Small electronics shops and laboratories glue housings, lenses and boards by hand, and the beads vary with the operator. They need a benchtop glue dispensing machine with two tables. It finds each part with a camera and lays the bead on one table while the operator reloads the other. We sell such equipment from a catalogue. Buyers place it on an ordinary bench, connect mains and shop air, and look after it themselves, so cleaning the glue path and adjusting the drives must need only hand tools.

The machine works indoors at 10 to 35 °C, with drips of adhesive and some dust. Glue comes in standard 300 ml cartridges, 50 mm in diameter and 210 mm long, with an M15 x 1.5 nose and a wall of 1.5 mm. Tips are Luer lock.

| Need | Target or limit |
|---|---|
| Volume | 300 machines a year |
| Cost to build | 3,500 euros |
| Working strokes | 420 mm across, 300 mm front to back, 100 mm vertical |
| Speed | 500 mm/s horizontal, 200 mm/s vertical |
| Load | 5 kg on each table; 5 kg on the head beyond its standard equipment |
| Repeatability | 0.05 mm |
| Parts held | 16 to 35 mm deep, up to 90 mm wide and 50 mm high, with at least 80 N |
| Glue pressure | 4 bar |
| Bench space with screen and hoses | 1,200 wide x 800 deep x 1,000 mm high |
| Mass | 70 kg, for two people to lift |
| Supplies | 230 V, 350 W; air at 6 bar |
| Stop button | drives lose power, the head does not fall, glue shuts off |

# The design

## What the numbers ask for

I estimate 5 kg for a table with its saddle and fixture, 3 kg for the cross carriage with the vertical unit's body, and 5 kg for the slide with a filled head. With the payloads added, a table drive moves 10 kg, the cross drive 13 kg and the vertical drive 10 kg, or 98 N. Dispensing itself adds almost no force, so acceleration, weight and clamping set the loads.

## Tables move, the bridge stands

| Choice | Taken | Rejected, and why |
|---|---|---|
| Front-to-back motion | Two driven tables under a fixed bridge | A travelling bridge saves one drive, but moves about 24 kg: 60 N gives 2.5 m/s² against 6 for a table. It also sweeps over the operator's hands |
| Horizontal drive | Belt, 60 mm a turn | A 10 mm lead screw needs 3,000 rpm at 500 mm/s. That means servomotors, which the cost aim rules out |
| Vertical drive | Ball screw, 10 mm lead | The same belt needs 98 x 0.06/2π = 0.94 N m just to hold the head; the screw needs 0.16 |
| Cartridge pressure | Aluminium vessel round the cartridge | Air inside the cartridge alone loads its 1.5 mm wall to 0.4 x 47/(2 x 1.5) = 6.3 MPa, high for a plastic tube under lasting load |

The camera sits 62 mm to the right of the needle. Both can reach x from -184 to 174 mm, and parts against the two front walls lie between -183 and 170.

## Four axes from one motor size

All axes use NEMA 23 steppers: 1.2 N m at rest, 0.6 at 500 rpm and 0.4 at 1,200 rpm.

- **Across and front to back.** A 20-tooth pulley of 3 mm pitch turns at 500 rpm for 500 mm/s. Force is 0.6 x 2π/0.06 = 63 N, rated 60. Before friction that gives 6 m/s² for a table and 4.6 for the carriage.
- **Vertical.** At 200 mm/s the screw turns at 1,200 rpm. With 90% efficiency the force is 0.4 x 2π x 0.9/0.01 = 226 N, rated 220, against 98 N of weight.
- **Holding.** A 0.32 N m spring-applied brake sits on the screw itself, so it still holds if the short motor belt breaks. It has twice the 0.16 N m needed.

On the three horizontal axes the peak belt force is 126 N, rated 120. I set each run to 80 N, so the pulley pulls its shaft with 160 N. That is too much for an overhung motor shaft of this size, so a 38 mm shaft runs through the pulley into an outboard bearing.

Each table rides on one 20 mm rail with two blocks. The carriage has two 15 mm rails, 56 mm apart. The loaded head hangs 154 mm ahead of their seat, so each rail carries 98 x 154/56 = 270 N, shared by two blocks rated 4.6 kN.

## Keeping glue off the guides

Each table rail lies in a channel sunk into the deck, under a fixed cover strip. The saddle passes below the strip and rises on both sides to the table, with 1 mm between saddle and strip. The cross axis uses the same idea: a yoke reaches over and under the beam's cover. On the vertical unit the slide's ears pass either side of a front cover.

## Glue path

The vessel is a 57 mm tube with a 51 mm bore. At the root of its cap thread about 2.1 mm of wall remains, so 6 bar gives 0.6 x 51/(2 x 2.1) = 7.3 MPa. A 6 bar relief valve sits in the cap.

The valve lifts its needle with an 18 mm piston. Less the needle's area, 5 bar gives 242 mm² x 0.5 = 121 N. The spring presses with about 56 N when shut and 70 N at 3 mm of lift, so air opens the valve and loss of air closes it. The stroke screw changes the lift by 1 mm a turn.

## Holding the part

A 20 mm cylinder at 3 bar pushes the jaw with 94 N; a 16 mm one would give 60. The jaw's gap to the front wall runs from 14 to 39 mm. At the regulator's 4 bar limit the force is 126 N. I check the wall at 190 N: 190 x 54 x 6/(102 x 10²) = 6 MPa. The cylinder's axis lies 11 mm from one of the wall's two M4 screws and 59 mm from the other, so the nearer holds 190 x 54/5 x 59/70 = 1,730 N; in class 70 stainless it yields at about 3,950.

Until the jaw shuts, a part stands by itself only if its middle lies over the work rest. The usual rest is 12 mm deep, which does for 24 mm at most. A 35 mm part has its middle at 17.5 mm and would have to be steadied, with fingers beside the jaw. Parts from 22 mm therefore stand on a rest 20 mm deep, which the jaw clears by 2 mm or more. Thinner parts need the 12 mm rest, as the jaw would stop against the deeper one. A deeper rest for each table is kept on the right column; two screws hold it there or on the table.

## Materials and processes at 300 a year

| Pieces | Material | Process, and what it asks |
|---|---|---|
| Side members, columns, beam, table beds, console, vertical body, covers | 6063-T6 | Extruded, sawn, machined; constant sections with grooves and ledges drawn in |
| Cross plates | 6061-T6 | Laser cut, then reamed for pins |
| Tables, saddles, carriages, fixtures, brackets | 6061-T6 | Milled, mostly from two sides; rounded inner corners |
| Decks, trays, motor box, light bracket | 5052-H32 | Laser cut, some folded |
| Air box; rear panel | DC01; galvanised DX51D | Laser cut; box folded and powder coated |
| Vessel tube, base, cap; tip nut; push rods | 6061-T6 | Turned |
| Valve body and cylinder | 6061-T6 | Sawn bar, bored, anodised |
| Outlet adapter, nozzle, stroke screw, idler pins | Stainless 303 | Turned |
| Needle; bush; piston | Stainless 420; phosphor bronze; brass | Turned; needle hardened and ground |
| Home flags, console cheeks, bearing retainer | Stainless 304 | Laser cut, flags folded |
| Cap gasket; valve spring; interface board | NBR; spring steel; FR4 | Laser cut; coiled; etched and populated |

Long profiles repay their dies at this volume. Casting tools for the many small brackets would not.

Rails, screw, motors, belts, bearings, air parts, the other electronics, camera and panel computer are bought.

## Leads, hoses and stopping

A 36 V, 200 W supply feeds the four drivers; a 24 V, 108 W supply feeds the rest. The head's leads climb inside the left column, except the camera's, which comes from the screen behind the beam. All join the air hoses in a chain of 51 mm bend radius on the beam. Each table has a 27 mm radius chain for one 4 mm hose and one 3 mm lead.

The stop button drops a safety relay. That releases a contactor, which cuts mains to the 36 V supply, and cuts the 24 V feed to brake and valves. The brake closes, the air is dumped and the needle shuts.

## Building and servicing it

The table modules are built on the bench, lowered into the frame and located by a dowel and a diamond pin at each end. Fixtures follow, then the bridge, vertical unit, head, air box, deeper rests and screen.

With the console off, a key reaches both table belts' jack screws. The cross belt's jack screw is reached through the left column. The tensioners' clamp screws must be slackened first; they lie under the cover strips and the beam's cover, which slide out endways once their ends are unscrewed. The glue valve comes off forward with its block, by two screws, and returns on two dowels.

## Check against the brief

| Target | Verdict |
|---|---|
| 300 a year | The processes suit it; the hours to build about six a week are still to be worked out |
| Cost | Not costed. Steppers, belts, shared motors and extrusions serve it, but parts and labour must be priced against 3,500 euros before release |
| Strokes | Met: 420, 300 and 100 mm, with 5 mm more at each horizontal end and 3 mm at each vertical end before a buffer touches |
| Speeds and loads | Met by calculation, on estimated moving masses |
| Repeatability | To be tested. There is no encoder: friction above 126 x sin 15° = 33 N would leave a belt axis 0.05 mm behind |
| Parts held | Met: 14 to 39 mm gap, 102 mm wall, 94 N before friction for the 80 needed, with 126 at 4 bar in reserve, and the 20 mm rest for parts from 22 mm deep. A 50 mm part passes 14 mm below the vertical unit |
| Glue pressure | Met: 7.3 MPa in the vessel at 6 bar, against about 240 at yield |
| Bench space | Met without guards: about 1,050 x 680 x 870 mm with hoses, head raised. To be checked with them |
| Mass | About 61.5 kg estimated without guards; to be weighed with them |
| Supplies | 230 V and 6 bar met. Power to be tested: both supplies at their full 308 W draw 350 W only if they reach 88% efficiency |
| Stop | Met by the circuit; brake and valve to be tested, and how long the 36 V supply's capacitors still feed the drivers |
| Finding parts | Focus to be tested: the lens rises only 106 mm above a 50 mm part, and may need an extension ring |
| Cartridge, tips | Met: 50 x 210 mm in a 51 mm bore, M15 x 1.5 nose, Luer cone with a nut |
| Hand tools | Met: keys and spanners serve the glue path and belts; the vertical motor slides 4 mm in slots |
| Surroundings | Guides are covered; heat in the base at 35 °C and dust through its vents to be tested |

Weak spots, all still open:

- Nothing guards the moving tables and head. Before release, screens and interlocked doors, settled by the maker's risk assessment, must keep hands from all that moves, also while one table is reloaded. Each door needs a cut-off for its own table and jaw, as the stop circuit would halt the other table too; all this will add cost, mass and perhaps depth. The model still lacks these screens, doors and cut-offs.
- Dumping the air also takes away the clamping force, though the jaws are not driven open. A non-return valve after their regulator would keep it; the risk assessment must decide.
- In the lowest 43 mm of stroke the tip is below the fixture walls' tops, and in the last 10 mm its nut too, so programs must keep both clear of them. The controller needs barred zones there.
- The rubber buffers must stop 13 kg from 500 mm/s, or 1.6 J, in the 7 mm of rail left to them. That needs a test; if they fail, larger buffers and longer rails.
- The vertical motor's short shaft has no outboard bearing. Its belt transmits 0.4/0.00955 = 42 N at full speed, but about 130 N in a stall, and the slack run's tension adds to the shaft's load. That sum must be checked against the motor's rating; above it, this axis needs the long shaft and outboard bearing too.

design.py (build123d, millimetres) builds the pieces and their assembly, and ends with product, the parts list, where each made piece names the folder of its shop programs. Part 1 of 5:

FILE: design.py
"""Benchtop vision glue dispenser: a bridge with X and Z over two Y tables."""
import math
from collections import defaultdict
from contextlib import contextmanager
from typing import NamedTuple

from build123d import *


RIGHT, BACK, UP = Vector(1, 0, 0), Vector(0, 1, 0), Vector(0, 0, 1)
LEFT, FRONT, DOWN = -RIGHT, -BACK, -UP
CUT, BOTH = Mode.SUBTRACT, (-1, 1)
CAP, BUTTON, FLAT = "ISO4762", "ISO7380", "ISO10642"
G18 = 9.73  # G1/8 pipe thread
PITCH = {3: 0.5, 4: 0.7, 5: 0.8, 6: 1, 8: 1.25, G18: 0.907}
CORE = {3: 2.5, 4: 3.3, 5: 4.2, 6: 5, 8: 6.8, G18: 8.8}
CLEARANCE = {3: 3.4, 4: 4.5, 5: 5.5, 6: 6.6}
COUNTERBORE = {3: 6.5, 4: 8.2, 5: 10, 6: 14}
SINK = 2.26  # mouth of a countersink, in screw diameters
LEAD_IN, DOWEL_TIGHT, DOWEL_SLIP, SMALL_DOWEL_TIGHT, SMALL_DOWEL_SLIP, DOWEL_L = 0.5, 5.98, 6.02, 3.98, 4.02, 16
DIAMOND_SHANK, DIAMOND_HEAD, DIAMOND_LAND, DIAMOND_FLANK = 3, 4.98, 1, 30  # beside a round dowel it takes up 0.1 either way in the holes' distance
DIAMOND_TIGHT, DIAMOND_SLIP = 2.98, 5.02  # H7; it is pressed in up to its shoulder, and the blind hole over its head keeps it there
RING_PRESS, JOURNAL_PRESS, PIN_PRESS, SLEEVE_PRESS = 0.01, 0.005, 0.03, 0.4  # interference: bearing bores M7, journals k5, pins and bushes, rubber


class Screws(NamedTuple):
    """Like screws: their heads bear at seats and look toward way; the thread begins grip further on."""
    head: str
    d: int
    length: int
    way: Vector
    grip: float
    seats: list
    sunk: float = 0

    def moved(self, *places):
        way = (places[0] * Pos(self.way)).position - places[0].position
        return self._replace(way=way, seats=[(p * Pos(s)).position for p in places for s in self.seats])


def grid(xs, ys, zs):
    many = lambda v: v if isinstance(v, (tuple, list, range)) else [v]
    return [Vector(x, y, z) for x in many(xs) for y in many(ys) for z in many(zs)]


def span(width, middle=0):
    return middle - width / 2, middle + width / 2


def row(count, pitch, middle=0):
    return [middle + (k - (count - 1) / 2) * pitch for k in range(count)]


def size(ends):
    return ends[1] - ends[0]


def mid(ends):
    return (ends[0] + ends[1]) / 2


def facing(at, z, x=None):
    return Location(Plane(Vector(at), x_dir=x or (BACK if abs(z.X) > 0.9 else RIGHT), z_dir=z))


# Base. Pairs are from-to; the origin lies on the bench under the middle of the console's joint.
BASE_W, BASE_Y, BASE_Z = 640, (0, 510), (20, 130)
SIDE_W, SIDE_WALL, SIDE_WEB, SIDE_WEBS_Z = 30, 4, 10, (60, 105)
SIDE_GROOVES_Z, TOP_GROOVES, GROOVE = (46, 112), (8, 20), (2, 1)
LEDGE_W, LEDGE_T, SILL_W, SILL_T, FLOOR_T = 12, 5, 24, 8, 3  # ledges for the decks, sills for the floor
DECK_T, SHEET, CROSS_T = 3, 1.5, 8
INNER_X, DECK_Z, SILL_Z = BASE_W / 2 - SIDE_W, BASE_Z[1] - DECK_T, BASE_Z[0] + SILL_T
FLOOR_Z, REAR_Y, CONSOLE_L = SILL_Z + FLOOR_T, BASE_Y[1] + CROSS_T, BASE_W - 2 * SHEET
WINDOWS_X, WINDOW_Z = ((-275, -100), (-80, 65), (85, 278)), (40, 101)  # in both cross plates
FEET = grid(span(552), (60, 450), BASE_Z[0])
NOSE_Y, NOSE_Z, SLOPE, APRON_Y, APRON_Z = -60, (62, 88), 42, -46, 55
CONSOLE = [(0, BASE_Z[0]), (0, BASE_Z[1]), (NOSE_Y + SLOPE, BASE_Z[1]), (NOSE_Y, NOSE_Z[1]), (NOSE_Y, NOSE_Z[0]), (APRON_Y, APRON_Z), (APRON_Y, BASE_Z[0])]
CONSOLE_WALL, CONSOLE_R, CONSOLE_FLANGE, CONSOLE_MOUTH = 3, 3, 6, (29, 114)
CONSOLE_PORTS, PORT_D = ((-15, 123), (-54, 84), (-41, 25)), 8
START_X, PLAIN_X, STOP_X = (-205, 252), (108, 157), 206
BUTTON_HOLE, STOP_HOLE, ROCKER_HOLE, SOCKET_HOLE = 19.2, 22.3, (28.5, 22), (20, 11)
ROCKER, SOCKET = facing((221, APRON_Y, 40.5), FRONT), facing((-226, APRON_Y, 40), FRONT)
PANEL = facing((0, NOSE_Y + SLOPE / 2, NOSE_Z[1] + SLOPE / 2), (FRONT + UP).normalized())
REAR_PANEL_W, REAR_PANEL_Z, REAR_MIDDLE = 580, (22, 128), mid(WINDOW_Z)
FAN, INLET, OUTLET = facing((0, REAR_Y, REAR_MIDDLE), FRONT), facing((250, REAR_Y + SHEET, REAR_MIDDLE), BACK), facing((110, REAR_Y, REAR_MIDDLE), BACK)
PANEL_EARTH, GLAND_HOLE = facing((190, REAR_Y, REAR_MIDDLE), FRONT), 20.2  # M20 cable gland
INLET_HOLE, VENTS_X, VENT = (27.5, 32), row(14, 10, -190), (44, 4)  # IEC C14 inlet and air slots
FRONT_SCREWS = Screws(CAP, 6, 20, FRONT, CROSS_T, grid(span(BASE_W - SIDE_W), -CROSS_T, SIDE_WEBS_Z))
REAR_SCREWS = Screws(CAP, 6, 20, BACK, CROSS_T, grid(span(BASE_W - SIDE_W), REAR_Y, SIDE_WEBS_Z))
FRAME_PINS = [grid(span(591), y, SIDE_WEBS_Z) for y in BASE_Y]  # a dowel and a diamond pin at each end square the side members to the cross plates
FLOOR_SCREWS = Screws(BUTTON, 4, 10, UP, FLOOR_T, grid(span(544), (20, 300, 490), FLOOR_Z))
CHEEK_SCREWS = [Screws(BUTTON, 3, 8, RIGHT * s, SHEET, [Vector(s * BASE_W / 2, y, z) for y, z in CONSOLE_PORTS]) for s in BOTH]
CHEEK_EDGE_SCREWS = [Screws(BUTTON, 3, 8, RIGHT * s, SHEET, grid(s * BASE_W / 2, -CROSS_T / 2, (48, 95))) for s in BOTH]
REAR_PANEL_SCREWS = Screws(BUTTON, 4, 8, BACK, SHEET, grid((-270, 0, 270), REAR_Y + SHEET, (33, 119)))
SOCKET_SCREWS = Screws(BUTTON, 3, 5, UP, 1, grid(span(25), 0, 1))  # DE-9 flange
FAN_SCREWS = Screws(BUTTON, 4, 10, DOWN, SHEET, grid(span(50), span(50), -SHEET))

# Electrics on the floor sheet, under the openings that the decks close
MOTOR_SUPPLY, LOGIC_SUPPLY = Pos(-155, 370, FLOOR_Z), Pos(130, 370, FLOOR_Z) * Rot(0, 0, 180)
MOTOR_SUPPLY_SIZE, LOGIC_SUPPLY_SIZE, DRIVER_SIZE, CONTROLLER_SIZE = (215, 115, 30), (129, 97, 30), (118, 75, 34), (160, 100, 28)
DRIVERS = [Pos(x, 245, FLOOR_Z) * Rot(0, 0, math.copysign(90, x)) for x in (-228, -42, 42, 228)]
CONTROLLER, STRIP, EARTH = (Pos(x, y, FLOOR_Z) * Rot(0, 0, 90) for x, y in ((9, 392), (244, 365), (244, 445)))
DIN_RAIL, DIN_RAIL_L = Pos(235, 120, FLOOR_Z), 84
RELAY, CONTACTOR = DIN_RAIL * Pos(-13, 0, 0), DIN_RAIL * Pos(13, 0, 0)
RELAY_SIZE, CONTACTOR_SIZE, DIN_TERMINALS_Z = (22.5, 96, 82), (26.5, 86, 70), 50
EARTH_BAR, EARTH_WAYS = (72, 9, 9), row(6, 8)
BOARD_SIZE, BOARD_POST, PLUG_ROW = (160, 100, 1.6), 15, 43
BOARD = Pos(0, 115, FLOOR_Z + BOARD_POST)
BOARD_PLUGS = {"24 V": (-61, 1), "Y1 home": (-44, 1), "Y2 home": (-27, 1), "X home": (-10, 1), "head": (12, 1), "air box": (35, 1), "left jaw": (50, 1), "right jaw": (64, 1),
               "controller": (-48, -1), "left start": (-8, -1), "relay": (10, -1), "purge": (24, -1), "right start": (42, -1), "fan": (60, -1)}  # along the rear and the front edge
BOARD_SCREWS = Screws(BUTTON, 3, 6, UP, BOARD_SIZE[2], grid(row(4, 48), span(64), BOARD_SIZE[2]))
SPRING_WASHER = (4.1, 7, 1.2)  # the screws may enter the supply 4 mm at most
MOTOR_SUPPLY_SCREWS = Screws(BUTTON, 4, 8, DOWN, FLOOR_T + SPRING_WASHER[2], grid(span(150), span(50), -FLOOR_T - SPRING_WASHER[2]))
LOGIC_SUPPLY_SCREWS = Screws(BUTTON, 3, 6, DOWN, FLOOR_T, grid(span(105), span(77), -FLOOR_T))
DRIVER_SCREWS = Screws(BUTTON, 3, 6, UP, 3, grid(span(110), 0, 3))
CONTROLLER_SCREWS = Screws(BUTTON, 3, 6, UP, 3, grid(span(152), span(80), 3))
DIN_SCREWS = Screws(BUTTON, 3, 6, UP, 1, grid(span(50), 0, 1))
STRIP_SCREWS = Screws(BUTTON, 3, 6, UP, 3, grid(span(56), 0, 3))
SERRATED_T, TAG_T = 0.5, 0.8
CONSOLE_EARTH = facing((300, CONSOLE_PORTS[1][0] + PORT_D / 2, CONSOLE_PORTS[1][1]), BACK, LEFT)
FRAME_EARTH = facing((INNER_X, 485, SIDE_WEBS_Z[0]), LEFT, FRONT)
PANEL_STUD = Screws(BUTTON, 4, 10, DOWN, SHEET, grid(0, 0, -SHEET))
EARTH_BAR_SCREWS = Screws(BUTTON, 4, 12, UP, EARTH_BAR[2], grid(span(60), 0, EARTH_BAR[2]))
BOND_SCREW = Screws(BUTTON, 4, 6, UP, SERRATED_T + TAG_T, grid(0, 0, SERRATED_T + TAG_T))

# Belt drive of X and Y: the origin is on the idler's axis, x runs to the motor, z leaves the mounting face
MOTOR_SIDE, MOTOR_L, MOTOR_HOLES, MOTOR_PILOT, MOTOR_FLANGE = 56.4, 56, 47.14, 38.1, 5  # NEMA 23
SHAFT_D, SHAFT_L, LONG_SHAFT_L, SHAFT_FLAT, PILOT_BORE, MOTOR_SOCKET_Z = 8, 21, 38, 0.5, 38.2, -46
TEETH, BELT_PITCH, BELT_W, BELT_Z, Z_BELT_W = 20, 3, 15, 15, 9  # HTD 3M
PITCH_R = TEETH * BELT_PITCH / (2 * math.pi)
LAND_R, BACK_R, TOOTH, FLANGE_D = PITCH_R - 0.38, PITCH_R + 0.8, (1.7, 0.8, 1.1), 22.5
PULLEY_HUB, Z_PULLEY_HUB, HUB_D = 10, 7, 18
TENSIONER_X, TENSIONER_W, TENSIONER_T, TENSIONER_LUG, TAKE_UP = (-22, 25), 22, 5, (8, 12), 5
IDLER_BEARING, IDLER_SEAT, PIN_D, PIN_HEAD = (5, 11, 5), 10, 4.5, (6.8, 2)  # 685
ANCHOR_L, ANCHOR_T, ANCHOR_TOP, CLAMP_W, CLAMP_T = 42, 9.5, 30, 28, 4
TENSIONER_SCREWS = Screws(BUTTON, 4, 12, UP, TENSIONER_T, grid(18, span(10), TENSIONER_T))
CLAMP_SCREWS = Screws(CAP, 3, 12, FRONT, CLAMP_T + BACK_R - LAND_R, grid(span(28), LAND_R - CLAMP_T, span(CLAMP_W - 8, BELT_Z)))
MOTOR_SCREWS = Screws(CAP, 4, 12, DOWN, MOTOR_FLANGE, grid(span(MOTOR_HOLES), span(MOTOR_HOLES), -MOTOR_FLANGE))
OUTRIGGER_X, OUTRIGGER_W, OUTRIGGER_FOOT, OUTRIGGER_Z = (-10.5, 33), 21, 20, (25, 31)  # carries the far end of the motor shaft
OUTBOARD_BEARING, OUTBOARD_LIP = (8, 16, 5), 14  # 688
OUTRIGGER_SCREWS = Screws(CAP, 4, 30, UP, 24.5, grid(27, span(10), 24.5), 6.5)
JACK_Y, JACK_Z, PIN_FOOT, PIN_BOSS = 6.5, 8, 1, (8.6, 9)
X_ANCHOR_SCREWS, Y_ANCHOR_SCREWS = (Screws(FLAT, 4, 16, UP, t, grid(span(12), BACK_R + ANCHOR_T / 2, ANCHOR_TOP + t)) for t in (8, 9))

# Guides, buffers and home switches
RAIL_15 = dict(w=15, h=10, waist=12.6, pitch=40, hole=3.5, head=6, sink=4.5, top=16, gap=4, block=(42, 32), steel=27, holes=(20, 25), thread=3, deep=4)
RAIL_20 = dict(w=20, h=17.5, waist=14.6, pitch=60, hole=6, head=9.5, sink=8.5, top=30, gap=4.6, block=(77.5, 44), steel=50.5, holes=(36, 32), thread=5, deep=6)
DATUM, LEAD_HOLE_D = (4, 2.5), 6.5  # each rail is pushed against a milled shoulder or two pins
BUFFER_D, BUFFER_H, BUFFER_PLATE, BUFFER_STUD = 15, 20, 1.5, (4, 10)
OVERTRAVEL, Z_OVERTRAVEL, RUN_OUT = 5, 3, 12  # past the working stroke: until a buffer touches, and rail for it to be squeezed
END_STOP = (26, 14, 38)
END_STOP_SCREWS = Screws(CAP, 4, 35, UP, 29.5, grid(span(15, END_STOP[0] / 2), 0, 29.5), 8.5)
FLAG_T, FLAG_FOOT, FLAG_BLADE, FLAG_Z, SWITCH_REACH, SWITCH_H = 1, 20, (4, 13), (-5, 8), 10, 14.5
FLAG_SCREWS = Screws(BUTTON, 3, 5, RIGHT, FLAG_T, grid(FLAG_T, (8, 15), 5))
SWITCH_SCREWS = Screws(CAP, 3, 8, UP, 3, grid(10, span(7), 3))

# Y module, about its own middle
TABLE_AXES, MODULES = ("Y1", "Y2"), [Pos(x, 0, 0) for x in span(296)]
BED_W, BED_FLOOR, BED_WALL, BED_LIP, BED_TOP = 116, (104, 112), 4, 17, 141
STRIP_Z, STRIP_T, END_T = (152, 160), 3, 4
Y_TRAVEL, SADDLE_Y, SADDLE_L, SADDLE_W, SADDLE_EAR, SADDLE_Z = 300, 105, 160, 144, 12, (142, 151, 162)
Y_RAIL_X, Y_RAIL_L, Y_CENTRES, SADDLE_LANE = -18, SADDLE_L + Y_TRAVEL + 2 * RUN_OUT, 441, (23, 2)
Y_RAIL = facing((Y_RAIL_X, SADDLE_Y + Y_TRAVEL / 2, BED_FLOOR[1]), UP, BACK)
Y_BLOCKS = [facing((Y_RAIL_X, y, BED_FLOOR[1]), UP, BACK) for y in span(80, SADDLE_Y)]
Y_DRIVE = facing((28, 33, BED_FLOOR[1]), UP, BACK)
Y_OUTRIGGER = Y_DRIVE * Pos(Y_CENTRES, 0, 0)
Y_MOTOR, Y_CLAMP = Y_OUTRIGGER * Pos(0, 0, -size(BED_FLOOR)), Y_DRIVE * Pos(SADDLE_Y - Y_DRIVE.position.Y, 0, 0)
Y_FLAG = facing((11.5, SADDLE_Y - SADDLE_L / 2, SADDLE_Z[0]), UP, FRONT)
Y_SWITCH = Y_FLAG * Pos(SWITCH_REACH, 0, BOARD_POST - RAIL_20["top"])
Y_LEAD_HOLE = Vector(-1, 7, BED_FLOOR[1])
Y_BUFFERS = [facing((Y_RAIL_X, SADDLE_Y + s * SADDLE_L / 2, mid(SADDLE_Z)), BACK * s) for s in BOTH]
Y_RAIL_SCREWS = Screws(CAP, 5, 16, UP, 9, grid(row(8, RAIL_20["pitch"]), 0, 9))
SADDLE_SCREWS = Screws(FLAT, 5, 14, UP, 9, grid(*map(span, RAIL_20["holes"]), RAIL_20["top"] + 9)).moved(*Y_BLOCKS)
BED_SCREWS = [Screws(FLAT, 4, 20, way, CROSS_T, grid((-46, -10, 40), y, mid(BED_FLOOR))) for way, y in ((FRONT, -CROSS_T), (BACK, REAR_Y))]
BED_PINS = [grid((49, -30), y, mid(BED_FLOOR)) for y in BASE_Y]  # a dowel and a diamond pin at each end keep both Y axes parallel and level
Y_JACK = Screws(FLAT, 4, 25, FRONT, CROSS_T, grid(Y_DRIVE.position.X - JACK_Y, -CROSS_T, BED_FLOOR[1] + JACK_Z))
Y_ENDS = [Pos(), Pos(0, BASE_Y[1], 0) * Rot(0, 0, 180)]
END_LOW_SCREWS, END_TOP_SCREWS = (Screws(BUTTON, 3, 10, FRONT, END_T, grid(span(90), -END_T, z)) for z in (136, 155.5))
DECK_ROWS = (120, 502)
MIDDLE_DECK_X = MODULES[1].position.X - BED_W / 2
SIDE_DECK_X = (MODULES[1].position.X + BED_W / 2, INNER_X)
MIDDLE_DECK_SCREWS = Screws(FLAT, 3, 8, UP, DECK_T, grid(span(2 * MIDDLE_DECK_X - LEDGE_W), DECK_ROWS, BASE_Z[1]))
SIDE_DECK_SCREWS = {s: Screws(FLAT, 3, 8, UP, DECK_T, grid([s * (SIDE_DECK_X[0] + LEDGE_W / 2), s * (INNER_X - LEDGE_W / 2)], DECK_ROWS, BASE_Z[1])) for s in BOTH}

# Drag chains: height, width, bend radius, pitch, links that lie, links on top, links of the tail
X_CHAIN, Y_CHAIN = dict(h=18, w=36, r=51, pitch=27, lying=17, upper=7, tail=8), dict(h=15, w=24, r=27.25, pitch=19, lying=16, upper=4, tail=0)
X_BEND = Pos(143, 425, 482)
Y_BENDS = {-1: facing((-300, 143, BASE_Z[1] + SHEET), UP, FRONT), 1: facing((247, 168, BASE_Z[1] + SHEET), UP, FRONT)}
TRAY_L, TRAY_X, TRAY_H, TRAY_AT = 290, (-15, 32), 18, 178
TRAYS = {s: Pos(Y_BENDS[s].position + BACK * TRAY_AT) * Rot(0, 0, 90 + 90 * s) for s in BOTH}
TRAY_SCREWS = Screws(BUTTON, 3, 5, UP, SHEET, grid(26, span(250), 0))
DECK_GROMMETS = {-1: Pos(-258, 492, DECK_Z), 1: Pos(247, 501, DECK_Z)}
CHAIN_WALL, CHAIN_LUG, CHAIN_HOLES = 2, 2.5, span(8)
Y_FIXED_SCREWS, X_FIXED_SCREWS = (Screws(BUTTON, 3, 8, UP, CHAIN_LUG + t, grid((0.5 - c["lying"]) * c["pitch"], CHAIN_HOLES, CHAIN_LUG)) for c, t in ((Y_CHAIN, SHEET), (X_CHAIN, 0)))
Y_MOVING_SCREWS, X_MOVING_SCREWS = (Screws(BUTTON, 3, 6, UP, CHAIN_LUG, grid((0.5 - c["upper"]) * c["pitch"], CHAIN_HOLES, 2 * c["r"] + CHAIN_LUG)) for c in (Y_CHAIN, X_CHAIN))

# Tables, and the fixture about its own middle
TABLES_X, TABLE_Y, TABLE_Z = {-1: (-283, -31), 1: (17, 226)}, (-13, 247), (162, 174)
FIXTURES = {-1: Pos(-138, 0, 0), 1: Pos(113, 0, 0)}
WALL_T, WALL_Z, WALL_R = 10, (TABLE_Z[1], 253), 4
SIDE_WALLS_X, SIDE_WALL_Y, FRONT_WALL_X, FRONT_WALL_Y = span(180), (80, 168), (-45, 57), -6
REST_Y, REST_TOP = (FRONT_WALL_Y + WALL_T / 2, 11), 224  # lifts the work into the reach of the needle, and is changed with the work
DEEP_REST_Y = (REST_Y[0], 19)  # for parts from 22 mm deep, which then stand by themselves until the jaw shuts
TABLE_SLOT_Y, TABLE_SLOT = (-2, 74), (6, 1.5)
JAW_X, JAW_Y, JAW_Z, CYLINDER_Y = (-84, 24), (13, 21), (178, 253), 80
CYLINDER_SIDE, CYLINDER_L, JAW_STROKE, ROD_D, ROD_OUT = 35.5, 62, 25, 10, 6
CYLINDER = facing((-18, CYLINDER_Y, 228), FRONT)
GUIDES_X, GUIDE_Z, GUIDE_D, GUIDE_L, BUSH_D = (-62, 12), 242, 8, 65, 12
PUSH_ROD_L = CYLINDER_Y - JAW_STROKE - ROD_OUT - JAW_Y[1]
TABLE_SCREWS = Screws(CAP, 5, 16, UP, 6, grid(span(SADDLE_W - SADDLE_EAR), span(144, SADDLE_Y), TABLE_Z[0] + 6), 6)
TABLE_PINS = [Vector(s * (SADDLE_W - SADDLE_EAR) / 2, SADDLE_Y + s * 50, TABLE_Z[0]) for s in BOTH]  # 6 H7
SIDE_WALL_SCREWS, FRONT_WALL_SCREWS, CYLINDER_PLATE_SCREWS, POST_SCREWS = (
    Screws(CAP, 4, 16, DOWN, 7, grid(xs, ys, TABLE_Z[1] - 7), 5)
    for xs, ys in ((0, span(60, mid(SIDE_WALL_Y))), (span(70, mid(FRONT_WALL_X)), FRONT_WALL_Y), (span(70, mid(JAW_X)), CYLINDER_Y - WALL_T / 2), (span(20, -255), 190)))
REST_SCREWS = Screws(CAP, 4, 40, UP, 32, grid(span(50, mid(FRONT_WALL_X)), mid(REST_Y), TABLE_Z[1] + 32), 18)
PLATE_FACE_SCREWS = Screws(BUTTON, 3, 5, FRONT, 0, grid((-78, -30, -6), CYLINDER_Y - WALL_T, 248.5))
CYLINDER_SCREWS = Screws(CAP, 5, 12, UP, 4.5, grid(span(22), span(22), 4.5), 5.5)
JAW_SCREW = Screws(FLAT, 6, 45, FRONT, size(JAW_Y), grid(CYLINDER.position.X, JAW_Y[0], CYLINDER.position.Z))
GUIDE_SCREWS = Screws(CAP, 4, 12, FRONT, 3.5, grid(GUIDES_X, JAW_Y[1] - 3.5, GUIDE_Z), 4.5)  # the clearance lets the rods be set to their bushes
POST_X, POST_Y, POST_TOP = span(38, -255), span(WALL_T, 190), 247
JAW_VALVES = {-1: facing((-255, POST_Y[0], 225), FRONT, DOWN), 1: Pos(110, 215, TABLE_Z[1])}
SOLENOID_SCREWS = Screws(CAP, 3, 20, UP, 15, grid(span(34), 0, 15))
ARM_X, ARM_W, ARM_T = (-12, 52), 20, 12
CHAIN_ARMS = {s: Pos(Y_BENDS[s].position.X, Y_MOVING_SCREWS.moved(Y_BENDS[s]).seats[0].Y, TABLE_Z[1]) * Rot(0, 0, 90 + 90 * s) for s in BOTH}
CHAIN_ARM_SCREWS = Screws(CAP, 4, 16, UP, 7, grid((30, 44), 0, 7), 5)

# Bridge
COLUMN_X, BEAM_Y, COLUMN_Z, BEAM_Z = (BASE_W / 2, 347), (376, 483), (32, 482 - SHEET), (384, 482)
COLUMN_WALLS, COLUMN_CELLS, COLUMN_GROOVES = (5, 6), ((383, 422), (428, 480.5)), (389, 468)
BEAM_WALL, BEAM_MOUTH, BEAM_WEB, RAIL_SEAT, BELT_LANE, BEAM_PORT = 3, (397, 469), (418, 424), 404, 41, 10
BEAM_MID = mid(BEAM_Z)
COVER_Y, COVER_Z, COVER_LIP, COVER_RIBS = (359, 362), (402, 470), 3, row(7, 4, 436)
HATCH_X, HATCH_Z, HATCH_WINDOW = (198, 319), span(92, BEAM_MID), (102, 62)  # room for a hand on the motor's plug
HARNESS_Y, HARNESS_Z, HARNESS_D = 447, 82, 20
COLUMN_SCREWS = {s: Screws(CAP, 6, 16, RIGHT * s, 5, grid(s * (COLUMN_X[0] + 5), (398, 462), SIDE_WEBS_Z), 22) for s in BOTH}
BEAM_PORTS, BEAM_PIN_PORTS = [(409, 474), (441, 474), (475, 474), (409, 392), (475, 392)], [(433, 392), (458, 474)]
BEAM_PINS, COLUMN_PINS = ({s: [Vector(s * COLUMN_X[0], y, z) for y, z in ports] for s in BOTH} for ports in (BEAM_PIN_PORTS, list(zip((410, 475), SIDE_WEBS_Z))))  # 6 H7, square the bridge
BRIDGE_PIN_DEPTH = DOWEL_L - COLUMN_WALLS[0]
BEAM_SCREWS = {s: Screws(CAP, 5, 14, RIGHT * s, 5, [Vector(s * (COLUMN_X[0] + 5), y, z) for y, z in BEAM_PORTS], 22) for s in BOTH}
COLUMN_CAPS = {s: Pos(s * mid(COLUMN_X), 0, COLUMN_Z[1]) for s in BOTH}
CAP_OUTLET_AT, CAP_OUTLET, CAP_OUTLET_R = Pos(0, 458, SHEET), (14, 26), 6  # the harness leaves the left column here
COLUMN_CAP_SCREWS = Screws(BUTTON, 3, 8, UP, SHEET, grid(0, (380, 425), SHEET))
SPARE_RESTS = [facing((COLUMN_X[1], y, 190), RIGHT, UP) * Pos(-mid(FRONT_WALL_X), -mid(REST_Y), -TABLE_Z[1]) for y in (450, 474)]  # the rests not in use are kept on the right column
COVER_SCREWS = {s: Screws(BUTTON, 4, 25, FRONT, BEAM_Y[0] - COVER_Y[0], grid(s * 338, COVER_Y[0], span(30, 430))) for s in BOTH}
HATCH_SCREWS = Screws(BUTTON, 3, 6, BACK, SHEET, grid((205, 300), BEAM_Y[1] + SHEET, span(82, BEAM_MID)))

# X axis; carriage, Z unit and head lie about the carriage's middle
HEAD, X_LIMITS = Pos(-15, 0, 0), (-231, 189)
X_BLOCK_PITCHES, X_RAILS_Z, X_CENTRES = (86, 72), span(56, BEAM_MID), 576  # the upper rail leaves room for the home switch
X_RAIL_L = size(X_LIMITS) + X_BLOCK_PITCHES[0] + RAIL_15["block"][0] + 2 * RUN_OUT
CARRIAGE_W, CARRIAGE_Y, CARRIAGE_Z = 128, (380, 388), span(90, BEAM_MID)
YOKE_Y, YOKE_Z, YOKE_EAR, NECK_Z = (366, 374), (390, 482), 10, span(62, BEAM_MID)
X_RAILS = [facing((mid(X_LIMITS) + (X_BLOCK_PITCHES[0] - pitch) / 2, RAIL_SEAT, z), FRONT) for pitch, z in zip(X_BLOCK_PITCHES, X_RAILS_Z)]
X_BLOCKS = [facing((x, RAIL_SEAT, z), FRONT) for pitch, z in zip(X_BLOCK_PITCHES, X_RAILS_Z) for x in span(pitch)]
X_DRIVE = facing((-291, BEAM_WEB[0], BEAM_MID), FRONT)
X_OUTRIGGER = X_DRIVE * Pos(X_CENTRES, 0, 0)
X_MOTOR, X_CLAMP = X_OUTRIGGER * Pos(0, 0, -size(BEAM_WEB)), facing((0, BEAM_WEB[0], BEAM_MID), FRONT, LEFT)
X_FLAG = facing((-CARRIAGE_W / 2, CARRIAGE_Y[1], X_RAILS_Z[1] - 1), FRONT, LEFT)
X_SWITCH = Pos(X_LIMITS[0], 0, 0) * X_FLAG * Pos(SWITCH_REACH, 0, -RAIL_15["top"])
X_BUFFERS = [facing((s * CARRIAGE_W / 2, mid(CARRIAGE_Y), X_RAILS_Z[0] + 1), RIGHT * s) for s in BOTH]
X_END_STOP = facing((X_LIMITS[1] + CARRIAGE_W / 2 + BUFFER_H + OVERTRAVEL, RAIL_SEAT, X_RAILS_Z[0]), FRONT)
HATCH = facing((X_MOTOR.position.X + size(HATCH_WINDOW) / 2, BEAM_Y[1], BEAM_MID), BACK)
X_LEAD_HOLE = Vector(-314, BEAM_WEB[0], 448.5)
X_RAIL_SCREWS = Screws(CAP, 3, 12, UP, 5.5, grid(row(14, RAIL_15["pitch"]), 0, 5.5))
CARRIAGE_SCREWS = Screws(CAP, 3, 8, UP, 4.5, grid(*map(span, RAIL_15["holes"]), RAIL_15["top"] + 4.5), 3.5).moved(*X_BLOCKS)
X_JACK = Screws(CAP, 4, 20, LEFT, 5, grid(-COLUMN_X[0] - 5, BEAM_WEB[0] - JACK_Z, BEAM_MID + JACK_Y), 22)
YOKE_SCREWS = Screws(CAP, 5, 16, FRONT, 8.5, grid(span(44), 371.5, span(46, BEAM_MID)), 5.5)
YOKE_PINS = grid(span(72), CARRIAGE_Y[0], BEAM_MID)
ACCESS_D, ACCESS = 10, X_ANCHOR_SCREWS.moved(X_CLAMP).seats  # the belt is unscrewed through Z body and yoke

# Z unit
Z_W, Z_BODY_Y, Z_BODY_Z, Z_WALL, Z_GROOVES = 94, (313, 356), (293, 572), 6, (325, 334)
Z_FLOOR = Z_BODY_Y[1] - Z_WALL
Z_COVER_W, Z_COVER_Y, Z_COVER_T, Z_COVER_EDGE = 82, (296, 303), 3, 8
BOX_BACK, BOX_BOTTOM, LID_T, LID_CEILING, POCKET_R = 440, 501, 3, 581, 6.5
Z_RANGE, SLIDE_Z, SLIDE_H, SLIDE_W, SLIDE_Y, SLIDE_EAR = (-88, 12), 465, 60, 100, (304, 312), 8
Z_RAIL_X, Z_BLOCK_PITCH, RISER_X, RISER_Z, LUG_Z, LUG_BACK = -23, 44, (-40, -6), (404, 510), (450, 480), 347
Z_RAIL_L = size(Z_RANGE) + Z_BLOCK_PITCH + RAIL_15["block"][0] + 2 * RUN_OUT
SCREW_X, SCREW_Y, SCREW_D, SCREW_LEAD, SCREW_THREAD, SCREW_ENDS = 19, 330, 12, 10, (321, 532), (298, 578)
NUT_D, NUT_L, NUT_FLANGE, NUT_CIRCLE = 24, 30, (40, 30, 10), 32
SUPPORT_X, LOWER_Z, UPPER_Z, Z_BEARING, SHOULDER_D, RETAINER_T = span(42, SCREW_X), (311, 321), (528, 546), (8, 22, 7), 18, 2  # 608 and 708
Z_CENTRES, MOTOR_PLATE_Z, BELT_NOTCH_X, Z_PULLEY_Z = 72, (558, 566), (-6, 29), 560
Z_BELT_Z = Z_PULLEY_Z + Z_PULLEY_HUB + 1.5 + Z_BELT_W / 2
Z_LEAN = math.degrees(math.asin(SCREW_X / Z_CENTRES))
Z_MOTOR = Pos(0, SCREW_Y + Z_CENTRES * math.cos(math.radians(Z_LEAN)), MOTOR_PLATE_Z[0])
Z_TAKE_UP, WASHER_T = 4, 0.8  # the motor slides in slots to tension its belt
Z_MOTOR_SCREWS = MOTOR_SCREWS._replace(length=20, grip=MOTOR_FLANGE + size(MOTOR_PLATE_Z))
Z_SCREW = Pos(SCREW_X, SCREW_Y, 0)
Z_RAIL = facing((Z_RAIL_X, Z_FLOOR, mid(RISER_Z) + mid(Z_RANGE)), FRONT, UP)
Z_RAIL_PINS = grid(Z_RAIL_X - RAIL_15["w"] / 2 - 2, Z_BODY_Y[1], span(180, Z_RAIL.position.Z))
Z_BLOCKS = [facing((Z_RAIL_X, Z_FLOOR, z), FRONT, UP) for z in span(Z_BLOCK_PITCH, mid(RISER_Z))]
Z_FLAG = facing((-16, Z_FLOOR - RAIL_15["top"], RISER_Z[1]), FRONT, UP)
Z_SWITCH = Z_FLAG * Pos(Z_RANGE[1] + SWITCH_REACH, 0, -RAIL_15["top"])
Z_BUFFERS = [facing((-33, 318, z), UP * s) for s, z in zip(BOTH, RISER_Z)]
Z_END_STOP = facing((Z_BUFFERS[1].position.X, Z_FLOOR, RISER_Z[1] + Z_RANGE[1] + BUFFER_H + Z_OVERTRAVEL), FRONT, UP)
LID_GROMMET, LID_HOLE = Pos(-27, 386, LID_CEILING), 22  # passes the motor's plug
LEAD_NOTCH_X, LEAD_NOTCH_Y = -31, (378, 402)
Z_BODY_SCREWS = Screws(FLAT, 5, 14, FRONT, Z_WALL, grid((-8, 32), Z_FLOOR, span(size(YOKE_Z) - YOKE_EAR, mid(YOKE_Z))))
Z_RAIL_SCREWS = Screws(CAP, 3, 10, UP, 5.5, grid(row(5, RAIL_15["pitch"]), 0, 5.5))
RISER_SCREWS = Screws(CAP, 3, 20, UP, 16.5, grid(*map(span, RAIL_15["holes"]), RAIL_15["top"] + 16.5), 5.5).moved(*Z_BLOCKS)
NUT_SCREWS = Screws(CAP, 4, 18, UP, NUT_FLANGE[2], grid(span(NUT_CIRCLE / math.sqrt(2)), span(NUT_CIRCLE / math.sqrt(2)), LUG_Z[1] + NUT_FLANGE[2]))
LOWER_SCREWS, UPPER_SCREWS = (Screws(CAP, 4, 35, FRONT, 29.5, grid(span(32, SCREW_X), Z_FLOOR - 29.5, z), 8.5) for z in (mid(LOWER_Z), 533))
RETAINER_GAP = 0.3  # the pair stands proud of its support, so the retainer bears on the outer rings
RETAINER_SCREWS = Screws(CAP, 3, 8, UP, RETAINER_T + RETAINER_GAP, grid(span(19), span(27), UPPER_Z[1] + RETAINER_T))
BRAKE_D, BRAKE_L, BRAKE_FLANGE = 39, 14, 2  # the disc rubs on the brake's own steel flange
BRAKE_SCREWS = Screws(CAP, 3, 20, DOWN, BRAKE_L, grid(span(19), span(27), LOWER_Z[0] - BRAKE_L))
MOTOR_PLATE_SCREWS = Screws(FLAT, 4, 16, FRONT, Z_WALL, grid((-22, -11, 35), Z_FLOOR, mid(MOTOR_PLATE_Z)))
BOX_SCREWS = Screws(BUTTON, 3, 8, BACK, SHEET, grid(span(60), BOX_BACK, mid(MOTOR_PLATE_Z)))
Z_END_SEATS = ((DOWN, Z_BODY_Z[0], LID_T, 10), (UP, Z_BODY_Z[1], LID_CEILING + LID_T - Z_BODY_Z[1], 20))
Z_END_SCREWS, Z_COVER_SCREWS = ([Screws(BUTTON, 3, length, way, t, grid(xs, ys, z + way.Z * t)) for way, z, t, length in Z_END_SEATS]
                                for xs, ys in ((span(Z_W - Z_WALL), (320, 350)), (span(Z_COVER_W - Z_COVER_EDGE), 300)))
SLIDE_SCREWS = Screws(FLAT, 4, 16, FRONT, size(SLIDE_Y), grid(Z_RAIL_X, SLIDE_Y[0], span(44, SLIDE_Z)) + grid((0, 35), SLIDE_Y[0], 458))

# Head
PLATE_Y, PLATE_Z, PLATE_R = (286, 294), (347, 678), 5
HEAD_PITCH = 36  # the plate can hang a row higher or lower
HEAD_SCREWS, HEAD_HOLES = (Screws(BUTTON, 4, 16, FRONT, size(PLATE_Y), grid(span(SLIDE_W - SLIDE_EAR), PLATE_Y[0], zs)) for zs in (span(HEAD_PITCH, SLIDE_Z), row(5, HEAD_PITCH, SLIDE_Z - HEAD_PITCH / 2)))
CARTRIDGE, CARTRIDGE_D, CARTRIDGE_Z, NOSE_D, NOSE_L = Pos(0, 233, 0), 50, (592, 802), 15, 17  # 300 ml, nose M15 x 1.5
# The holder is the pressure vessel, so the cartridge has air all round it; with the cap off, the cartridge stands proud and is turned out by hand
HOLDER_D, HOLDER_BORE, HOLDER_Z, HOLDER_THREAD, PLUG_D, PLUG_Z = 57, 51, (586, 786), 14, 52, (584, CARTRIDGE_Z[0])
CAP_D, CAP_Z, GASKET_T, GASKET_SQUEEZE = 63, (774, 810), 2, 0.4
RELIEF, CAP_CHAMFER = (15, -5), 2
HOLDER_PITCH, FINE_PITCH, PLUG_DEPTH, SPIGOT_D, CAP_UNDERCUT = 1.5, 1, 8, 20, (59, 3)  # the undercut keeps the gasket in the cap
NECK_W, NECK_UNDER, MOUTH_OVER = 2, 2, 0.4  # an O-ring in each fine thread's neck is squeezed 20% by the mouth round it
PLUG_SPANNER, PLUG_SPANNER_HOLE = grid(span(36), 0, PLUG_Z[0]), (4.2, 4)
NOSE_PITCH, NOSE_THREAD_END, NOSE_FLOOR, PORT_THREAD = 1.5, 572.5, 569, 8
NOSE_SEAL = (9, 13, 7)  # the nose of the cartridge squeezes it 1 mm
GASKET_SEAT, CAP_CEILING = HOLDER_Z[1] + GASKET_T - GASKET_SQUEEZE, CARTRIDGE_Z[1] + 1.5
ADAPTER_D, ADAPTER_NECK, ADAPTER_TIP, ADAPTER_Z, ADAPTER_BORE = 24, 18, 14, (540, 556, 568, *PLUG_Z), 8.8
BRACKET_W, BRACKET_Y, BRACKET_Z, RING_T = 56, (276, PLATE_Y[0]), (568, 690), 8
UPPER_RING, LOWER_RING, TAIL_W, SLIT = dict(bore=HOLDER_D + 0.1, outer=70, tail=78, corner=6), dict(bore=ADAPTER_NECK + 0.1, outer=30, tail=26, corner=1), 16, 2
BRACKET_SCREWS = Screws(CAP, 5, 12, FRONT, 4.5, grid(0, PLATE_Y[0] - 4.5, row(3, 35, 625)), 5.5)
UPPER_RING_SCREWS = Screws(FLAT, 4, 16, UP, RING_T, grid(span(36), mid(BRACKET_Y) - 0.5, BRACKET_Z[1] + RING_T))
LOWER_RING_SCREWS = Screws(FLAT, 4, 16, DOWN, RING_T, grid(span(36), mid(BRACKET_Y) - 0.5, BRACKET_Z[0] - RING_T))
UPPER_PINCH = Screws(CAP, 4, 16, LEFT, TAIL_W / 2, grid(-TAIL_W / 2, 180, BRACKET_Z[1] + RING_T / 2))
LOWER_PINCH = Screws(CAP, 4, 16, LEFT, TAIL_W / 2, grid(-TAIL_W / 2, 213, BRACKET_Z[0] - RING_T / 2))
VALVE, VALVE_SIDE, VALVE_CORNER = Pos(-15, 250, 0), 26, 3
BODY_Z, BARREL_Z, VALVE_CAP_Z, GLUE_Z, LIFT_Z = (358, 400), (400, 456), (456, 472), 382, 425
NEEDLE_D, NEEDLE_GUIDE, NEEDLE_HOLE, NEEDLE_LIFT, CHAMBER_TOP, GLAND = 3.96, 4, 4.4, 3, 389, (6.6, 2)
NEEDLE_BUSH_D, NEEDLE_BUSH_Z, BUSH_PLAY, WEEP_D, WEEP_GROOVE = 10, span(18, 403), 0.05, 2, 8  # the bush centres body on cylinder; a worn seal shows at the weep hole
BORE_D, BORE_FLOOR, PISTON_Z, PISTON_GROOVE, CAP_SEAL = 18, 421, (429, 436), (14.5, 2.6), (21, 0.8)
PISTON_D, PISTON_BORE, NEEDLE_STUD, NEEDLE_THREAD_Z = BORE_D - 0.15, 3.05, 3, (434, 442)
STROKE_D, STROKE_THREAD_Z, STROKE_RELIEF, STROKE_HEAD, STROKE_HEAD_Z = 10, (467, 479.5), 8.5, 12, (481.5, 486)  # M10 x 1
STEM_BORE, STEM_D, STEM_GROOVE, STEM_SEAL_Z, STROKE_FLOOR = 7, 6.9, (5.4, 1.4), 460.3, 462
ANVIL_Z, AIRWAY_D, AIRWAY_FLOOR, CROSS_HOLE_D, CROSS_HOLE_Z = NEEDLE_THREAD_Z[1] + NEEDLE_LIFT, 3.2, 452, 2, 454.5
NOZZLE_RELIEF, NOZZLE_GLAND, SPANNER_HOLE = (8.4, 2), (13, 1.2), (3.2, 3)  # the O-ring is squeezed 20%
NOZZLE_D, NOZZLE_Z, NOZZLE_BORE, LUER_D, LUER_TAPER = 16, (336, 344, 352, BODY_Z[0], 366), 2, 4, 0.06  # Luer cone
NEEDLE_POINT_Z = (NOZZLE_Z[4] - NOZZLE_BORE / 2, NOZZLE_Z[4] + NEEDLE_D - NOZZLE_BORE)
TIP_NUT_Z, TIP_NUT_NOSE, TIP_THREAD, TIP_RELIEF = (331, 338, 350.5), 9, 12, (10.5, 2)  # M12 x 1
TIP_HUB_D, TIP_NUT_BORE, TIP_FLANGE_D, TIP_FLANGE_Z = 6, 6.3, 7.8, (340.5, 342.5)  # the nut bears under the flange of the Luer hub
TIP_Z, SPRING = 298, dict(wire=1.4, outer=12, active_coils=7, free_length=32)  # shuts with 56 N; the seals are greased
VALVE_CAP_SCREWS = Screws(BUTTON, 3, 25, UP, size(VALVE_CAP_Z), grid(span(19), span(19), VALVE_CAP_Z[1]))
VALVE_BODY_SCREWS = Screws(CAP, 3, 50, DOWN, size(BODY_Z), [Vector(s * 9.5, s * 9.5, BODY_Z[0]) for s in BOTH])
SHUT_PORT, SHUT_THREAD = Pos(0, 0, STROKE_HEAD_Z[1]), 5.5
LIFT_PORT, GLUE_PORT = (facing((0, -VALVE_SIDE / 2, z), FRONT) * Rot(0, 0, turn) for z, turn in ((LIFT_Z, 115), (GLUE_Z, 75)))
VALVE_BLOCK_Y, CROSS_BAR_W, CROSS_BAR_Z = (VALVE_SIDE / 2, PLATE_Y[0] - VALVE.position.Y), 52, (450, 468)
VALVE_SCREWS = Screws(FLAT, 4, 30, BACK, size(VALVE_BLOCK_Y), grid(span(14), VALVE_BLOCK_Y[1], 415.5))
VALVE_BLOCK_SCREWS = Screws(CAP, 4, 25, FRONT, 18, grid(span(40), VALVE_BLOCK_Y[1] - 18, mid(CROSS_BAR_Z)), 5)
VALVE_PINS = grid(0, VALVE_BLOCK_Y[1], (406, mid(CROSS_BAR_Z)))  # 4 H7, a cleaned valve goes back to its place
CAMERA, CAMERA_SIDE, CAMERA_Z, LENS_D, LENS_END = Pos(47, 233, 0), 29, (420, 462), 32, 368  # C-mount
CAMERA_PLATE_X, CAMERA_PLATE_Y, CAMERA_PLATE_Z, CAMERA_BLOCK_Z = (14, 90), (278, PLATE_Y[0]), (366, 508), (422, 440)
CAMERA_PLATE_SCREWS = Screws(BUTTON, 4, 16, FRONT, 8, grid(23, CAMERA_PLATE_Y[0], (415, 485)))
CAMERA_SCREWS = Screws(CAP, 3, 40, BACK, 35, grid(span(20, CAMERA.position.X), PLATE_Y[0] - 3.5, mid(CAMERA_BLOCK_Z)), 3.5)
LIGHT_D, LIGHT_BORE, LIGHT_Z, LIGHT_SHEET, LIGHT_LEG_X, LIGHT_LEG_TOP = 76, 40, (346, 361), 3, (15, 55), 402
LIGHT_SCREWS = Screws(BUTTON, 3, 8, UP, LIGHT_SHEET, grid(span(42), span(42), LIGHT_Z[1] + LIGHT_SHEET))
LIGHT_LEG_SCREWS = Screws(BUTTON, 4, 10, FRONT, LIGHT_SHEET, grid(26, CAMERA_PLATE_Y[0] - LIGHT_SHEET, (381, 391)))

# Air box
AIR_X, AIR_Y, AIR_Z, AIR_END, AIR_SPIGOT, AIR_RIM = (-403, -COLUMN_X[1]), (362, 490), (118, 400), 4, 8, 2
AIR_MID, GAUGES_Z, KNOBS_Z, GAUGE_HOLE, KNOB_HOLE = mid(AIR_X), (285, 160), (354, 220), 40.5, 16.3
AIR_GROMMETS_Z, FILTER_Z = (250, 300), 200
VALVE_PLATE_Y, VALVE_PLATE_Z, VALVE_PLATE_T = (402, 468), (232, 368), 6
VALVE_PLATE_X = AIR_X[1] - SHEET - VALVE_PLATE_T
DUMP_VALVE, MANIFOLD = facing((VALVE_PLATE_X, 440, 270), LEFT, UP), facing((VALVE_PLATE_X, 432, 340), LEFT, BACK)
MANIFOLD_PORTS = grid(span(14.5), -6.5, 15) + grid(span(14.5), 6.5, 15)
JAW_REGULATOR, JAW_REGULATOR_SIDE = facing((AIR_MID, AIR_Y[1], 141), BACK, LEFT), 28
JAW_REGULATOR_PORTS = [facing((0, s * JAW_REGULATOR_SIDE / 2, 20), BACK * s) for s in (1, -1)]
JAW_REGULATOR_SCREWS = Screws(BUTTON, 3, 6, DOWN, SHEET, grid(span(18), 8, -SHEET))
MANIFOLD_SCREWS = Screws(CAP, 3, 20, UP, 15, grid(span(48), 0, 15))
TOP_VALVE, TOP_VALVE_SIZE = Pos(AIR_MID, 426, AIR_Z[1] + AIR_END), (46, 118, 31)
TOP_VALVE_SCREWS = Screws(CAP, 4, 18, DOWN, AIR_END + AIR_SPIGOT, grid(0, span(96), -AIR_END - AIR_SPIGOT))
TOP_PORTS = grid(0, row(3, 18), 0)
AIR_LOW_SCREWS = Screws(CAP, 5, 8, LEFT, SHEET, grid(AIR_X[1] - SHEET, (412, 462), 140))
AIR_TOP_SCREWS = Screws(CAP, 5, 14, LEFT, SHEET + VALVE_PLATE_T, grid(VALVE_PLATE_X, (418, 462), (240, 360)))
AIR_REAR_SCREWS, AIR_LID_SCREWS = ([Screws(BUTTON, 3, 8, way, SHEET, grid(xs, ys, z)) for z in (AIR_Z[0] + 4.5, AIR_Z[1] - 4.5)]
                                   for way, xs, ys in ((BACK, span(28, AIR_MID), AIR_Y[1]), (LEFT, AIR_X[0], span(100, mid(AIR_Y)))))

# Panel computer and its arm
SCREEN, SCREEN_SIZE, SCREEN_GLASS, SCREEN_BACK = Pos(463, 187, 388) * Rot(79, 0, 0), (364, 264, 16), (306, 216), (330, 214, 48)
SCREEN_SOCKETS = grid((120, 90, 150), -SCREEN_BACK[1] / 2, -32)  # camera, controller and 24 V
ARM_FOOT, ARM_HEAD, ARM_BASE_Z, KNUCKLE_D = Vector(390, 402, 262), Vector(463, 268, 362), (216, 322), 30
ARM_SCREWS = Screws(CAP, 5, 14, RIGHT, 8, grid(COLUMN_X[1] + 8, span(24, ARM_FOOT.Y), (223, 315)))
VESA_SCREWS = Screws(BUTTON, 4, 8, DOWN, 3, grid(span(75), span(75), -SCREEN_BACK[2] - 3))  # VESA 75


# Features, each added to or cut from the part or sketch that is being built
def block(xs, ys, zs, mode=Mode.ADD):
    with Locations((mid(xs), mid(ys), mid(zs))):
        Box(abs(size(xs)), abs(size(ys)), abs(size(zs)), mode=mode)


def rect(us, vs, mode=Mode.ADD, r=0):
    with Locations((mid(us), mid(vs))):
        if r:
            RectangleRounded(abs(size(us)), abs(size(vs)), r, mode=mode)
        else:
            Rectangle(abs(size(us)), abs(size(vs)), mode=mode)


def rods(d, starts, way, length, mode=Mode.ADD):
    with Locations(*[facing(p, way) for p in starts]):
        Cylinder(d / 2, length, align=(Align.CENTER, Align.CENTER, Align.MIN), mode=mode)


def bores(d, mouths, way, depth):
    rods(d, mouths, way, depth, CUT)


def seats(d, mouths, way, depth):
    """Bores that something is pressed or slid into, each with its lead-in."""
    bores(d, mouths, way, depth)
    with Locations(*[facing(p, way) for p in mouths]):
        Cone(d / 2 + LEAD_IN, d / 2 - LEAD_IN, 2 * LEAD_IN, align=(Align.CENTER, Align.CENTER, Align.MIN), mode=CUT)


def drill_points(d, mouths, way, depth):
    with Locations(*[facing(p + way * depth, way) for p in mouths]):
        Cone(d / 2 - 0.1, 0.1, 0.3 * d - 0.1, align=(Align.CENTER, Align.CENTER, Align.MIN), mode=CUT)


def pin_holes(d, mouths, way, length):
    """Blind holes for dowels that enter by that length."""
    seats(d, mouths, way, length + 1)
    drill_points(d, mouths, way, length + 1)

def disc(d, zs, mode=Mode.ADD):
    rods(d, [(0, 0, min(zs))], UP, abs(size(zs)), mode)


def taper(d0, d1, zs, mode=Mode.ADD):
    with Locations((0, 0, mid(zs))):
        Cone(d0 / 2, d1 / 2, size(zs), mode=mode)


def hexagon(flats, zs, mode=Mode.ADD):
    with BuildSketch(Plane.XY.offset(zs[0])) as outline:
        RegularPolygon(flats / 2, 6, major_radius=False)
    extrude(outline.sketch, size(zs), mode=mode)


def blind_threads(d, mouths, way, depth):
    bores(d, mouths, way, depth)
    bores(CORE[d], mouths, way, depth + math.ceil(4 * PITCH[d]) / 2)


def clear(*patterns):
    """Clearance holes, with their counterbores or countersinks."""
    for s in patterns:
        bores(CLEARANCE[s.d], s.seats, -s.way, s.grip)
        if s.sunk:
            bores(COUNTERBORE[s.d], s.seats, s.way, s.sunk)
        if s.head == FLAT:
            with Locations(*[facing(p, -s.way) for p in s.seats]):
                Cone(SINK * s.d / 2, s.d / 2, (SINK - 1) * s.d / 2, align=(Align.CENTER, Align.CENTER, Align.MIN), mode=CUT)


def tap(*patterns, through=0):
    """Tapped holes: through a wall of that thickness, or blind and 1.5 pitches past the tip."""
    for s in patterns:
        mouths = [p - s.way * s.grip for p in s.seats]
        if through:
            bores(s.d, mouths, -s.way, through)
        else:
            blind_threads(s.d, mouths, -s.way, math.ceil(2 * (s.length - s.grip) + 3 * PITCH[s.d]) / 2)


def buffer_threads(places):
    for place in places:
        blind_threads(BUFFER_STUD[0], [place.position], -Plane(place).z_dir, BUFFER_STUD[1] + 1.5)


def cutout(place, sides, depth, r):
    with BuildSketch(Plane(place)) as outline:
        RectangleRounded(*sides, r)
    extrude(outline.sketch, -depth, mode=CUT)


def folded(line, t):
    """Section of a sheet along its middle line, with square bends of inside radius t."""
    points = [Vector(*p) for p in line]
    normals = [UP.cross((b - a).normalized()) * (t / 2) for a, b in zip(points, points[1:])]
    shifts = [normals[0], *(a + b for a, b in zip(normals, normals[1:])), normals[-1]]
    with BuildSketch() as section:
        Polygon(*[p - s for p, s in zip(points, shifts)], *[p + s for p, s in zip(points, shifts)][::-1], align=None)
        for k in range(1, len(points) - 1):
            inward = shifts[k] * math.copysign(1, normals[k - 1].cross(normals[k]).Z)
            fillet(section.vertices().sort_by_distance(points[k] + inward)[0], t)
            fillet(section.vertices().sort_by_distance(points[k] - inward)[0], 2 * t)
    return section.sketch


def at_y(y):
    """The upright sketch plane at y; it extrudes toward the front."""
    return Plane.XZ.offset(-y)


# Base
def end_pin_holes(ends):
    """For the dowels and diamond pins of both cross plates."""
    for mouths, way in zip(ends, (BACK, FRONT)):
        pin_holes(SMALL_DOWEL_SLIP, mouths[::2], way, DOWEL_L - CROSS_T)
        pin_holes(DIAMOND_SLIP, mouths[1::2], way, DOWEL_L - CROSS_T - LEAD_IN)


def make_side_member(s):
    outer, inner = s * BASE_W / 2, s * INNER_X
    levels = [BASE_Z[0] + SIDE_WALL, *(z for web in SIDE_WEBS_Z for z in span(SIDE_WEB, web)), BASE_Z[1] - SIDE_WALL]
    with BuildPart() as member:
        with BuildSketch(at_y(BASE_Y[1])):
            rect((inner, outer), BASE_Z)
            rect((inner - s * LEDGE_W, inner), (DECK_Z - LEDGE_T, DECK_Z))
            rect((inner - s * SILL_W, inner), (BASE_Z[0], SILL_Z))
            for cell in zip(levels[::2], levels[1::2]):
                rect((inner + s * SIDE_WALL, outer - s * SIDE_WALL), cell, CUT, 3)
            for z in SIDE_GROOVES_Z:
                rect(span(2 * GROOVE[1], outer), span(GROOVE[0], z), CUT)
            for u in TOP_GROOVES:
                rect(span(GROOVE[0], outer - s * u), span(2 * GROOVE[1], BASE_Z[1]), CUT)
        extrude(amount=size(BASE_Y))
        tap(FRONT_SCREWS, REAR_SCREWS, COLUMN_SCREWS[s])
        tap(SIDE_DECK_SCREWS[s], FLOOR_SCREWS, through=SILL_T)
        bores(8, FEET, UP, SILL_T)
        seats(DOWEL_TIGHT, COLUMN_PINS[s], LEFT * s, BRIDGE_PIN_DEPTH + 1)
        end_pin_holes(FRAME_PINS)
        if s < 0:
            tap(Y_FIXED_SCREWS.moved(Y_BENDS[s]), through=2 * SIDE_WALL)
            bores(HARNESS_D, [(outer, HARNESS_Y, HARNESS_Z)], RIGHT, SIDE_W)
        else:
            tap(BOND_SCREW.moved(FRAME_EARTH))
    return member.part


def cross_plate_pins(k):
    """A pair for each member: first its round dowel, then its diamond pin."""
    return FRAME_PINS[k] + [p + module.position for module in MODULES for p in BED_PINS[k]]


def make_front_plate():
    with BuildPart() as plate:
        with BuildSketch(at_y(0)):
            rect(span(CONSOLE_L), span(size(BASE_Z) - 2 * CONSOLE_WALL - 0.6, mid(BASE_Z)))
            for xs in WINDOWS_X:
                rect(xs, (FLOOR_Z + 1, WINDOW_Z[1]), CUT, 6)
        extrude(amount=CROSS_T)
        clear(FRONT_SCREWS, BED_SCREWS[0].moved(*MODULES), Y_JACK.moved(*MODULES))
        tap(*CHEEK_EDGE_SCREWS)
        seats(SMALL_DOWEL_TIGHT, cross_plate_pins(0)[::2], FRONT, CROSS_T)
        seats(DIAMOND_TIGHT, cross_plate_pins(0)[1::2], FRONT, CROSS_T)
    return plate.part


def make_rear_plate():
    with BuildPart() as plate:
        with BuildSketch(at_y(REAR_Y)):
            rect(span(BASE_W), BASE_Z, r=2)
            for xs in WINDOWS_X:
                rect(xs, WINDOW_Z, CUT, 6)
        extrude(amount=CROSS_T)
        clear(REAR_SCREWS, BED_SCREWS[1].moved(*MODULES))
        tap(REAR_PANEL_SCREWS, through=CROSS_T)
        seats(SMALL_DOWEL_TIGHT, cross_plate_pins(1)[::2], BACK, CROSS_T)
        seats(DIAMOND_TIGHT, cross_plate_pins(1)[1::2], BACK, CROSS_T)
    return plate.part


def console_outline(inset=0):
    with BuildSketch() as outline:
        Polygon(*CONSOLE, align=None)
        if inset:
            offset(amount=-inset, kind=Kind.INTERSECTION)
        else:
            fillet(outline.vertices().filter_by(lambda v: v.X < 0), CONSOLE_R)
    return outline.sketch


def make_console():
    # Its lips lie on the front plate and its cheeks hold it there; with it off, the Y belts are tensioned
    inside = (BASE_Z[0] + CONSOLE_WALL, BASE_Z[1] - CONSOLE_WALL)
    with BuildPart() as console:
        with BuildSketch(Plane.YZ):
            add(console_outline())
            add(console_outline(CONSOLE_WALL), mode=CUT)
            rect((-CROSS_T, 0), inside, CUT)
            for zs in zip(inside, CONSOLE_MOUTH):
                rect((-CROSS_T - CONSOLE_FLANGE, -CROSS_T), zs)
            for y, z in CONSOLE_PORTS:
                rect(span(PORT_D, y), span(PORT_D, z))
        extrude(amount=CONSOLE_L / 2, both=True)
        for d, xs in ((BUTTON_HOLE, START_X + PLAIN_X), (STOP_HOLE, [STOP_X])):
            bores(d, [PANEL.position + RIGHT * x for x in xs], -Plane(PANEL).z_dir, CONSOLE_WALL + 1)
        cutout(ROCKER, ROCKER_HOLE, CONSOLE_WALL, 1.6)
        cutout(SOCKET, SOCKET_HOLE, CONSOLE_WALL, 2)
        tap(SOCKET_SCREWS.moved(SOCKET), through=CONSOLE_WALL)
        tap(*CHEEK_SCREWS, BOND_SCREW.moved(CONSOLE_EARTH))
    return console.part


def make_console_cheek():
    with BuildPart() as cheek:
        with BuildSketch(Plane.YZ.offset(CONSOLE_L / 2)):
            add(console_outline())
        extrude(amount=SHEET)
        clear(CHEEK_SCREWS[1], CHEEK_EDGE_SCREWS[1])
    return cheek.part


def make_floor_sheet():
    with BuildPart() as floor:
        with BuildSketch(Plane.XY.offset(SILL_Z)):
            rect(span(2 * INNER_X - 2), (BASE_Y[0] + 1, BASE_Y[1] - 1), r=2)
            with Locations((0, 32)), GridLocations(VENT[1] * 3, 0, 20, 1):
                SlotOverall(*VENT, rotation=90, mode=CUT)
        extrude(amount=FLOOR_T)
        clear(FLOOR_SCREWS, MOTOR_SUPPLY_SCREWS.moved(MOTOR_SUPPLY), LOGIC_SUPPLY_SCREWS.moved(LOGIC_SUPPLY))
        tap(DRIVER_SCREWS.moved(*DRIVERS), CONTROLLER_SCREWS.moved(CONTROLLER), DIN_SCREWS.moved(DIN_RAIL), STRIP_SCREWS.moved(STRIP), EARTH_BAR_SCREWS.moved(EARTH), through=FLOOR_T)
        tap(BOARD_SCREWS.moved(BOARD), through=BOARD_POST + FLOOR_T)
        bores(9, FEET, UP, SILL_T + FLOOR_T)
    return floor.part


def make_rear_panel():
    with BuildPart() as panel:
        with BuildSketch(at_y(REAR_Y + SHEET)):
            rect(span(REAR_PANEL_W), REAR_PANEL_Z, r=3)
            with Locations(*[(x, REAR_MIDDLE) for x in VENTS_X + row(6, 7, FAN.position.X)]):
                SlotOverall(*VENT, rotation=90, mode=CUT)
        extrude(amount=SHEET)
        cutout(INLET, INLET_HOLE, SHEET, 1)
        bores(GLAND_HOLE, [OUTLET.position], BACK, SHEET)
        clear(REAR_PANEL_SCREWS, FAN_SCREWS.moved(FAN), PANEL_STUD.moved(PANEL_EARTH))
    return panel.part
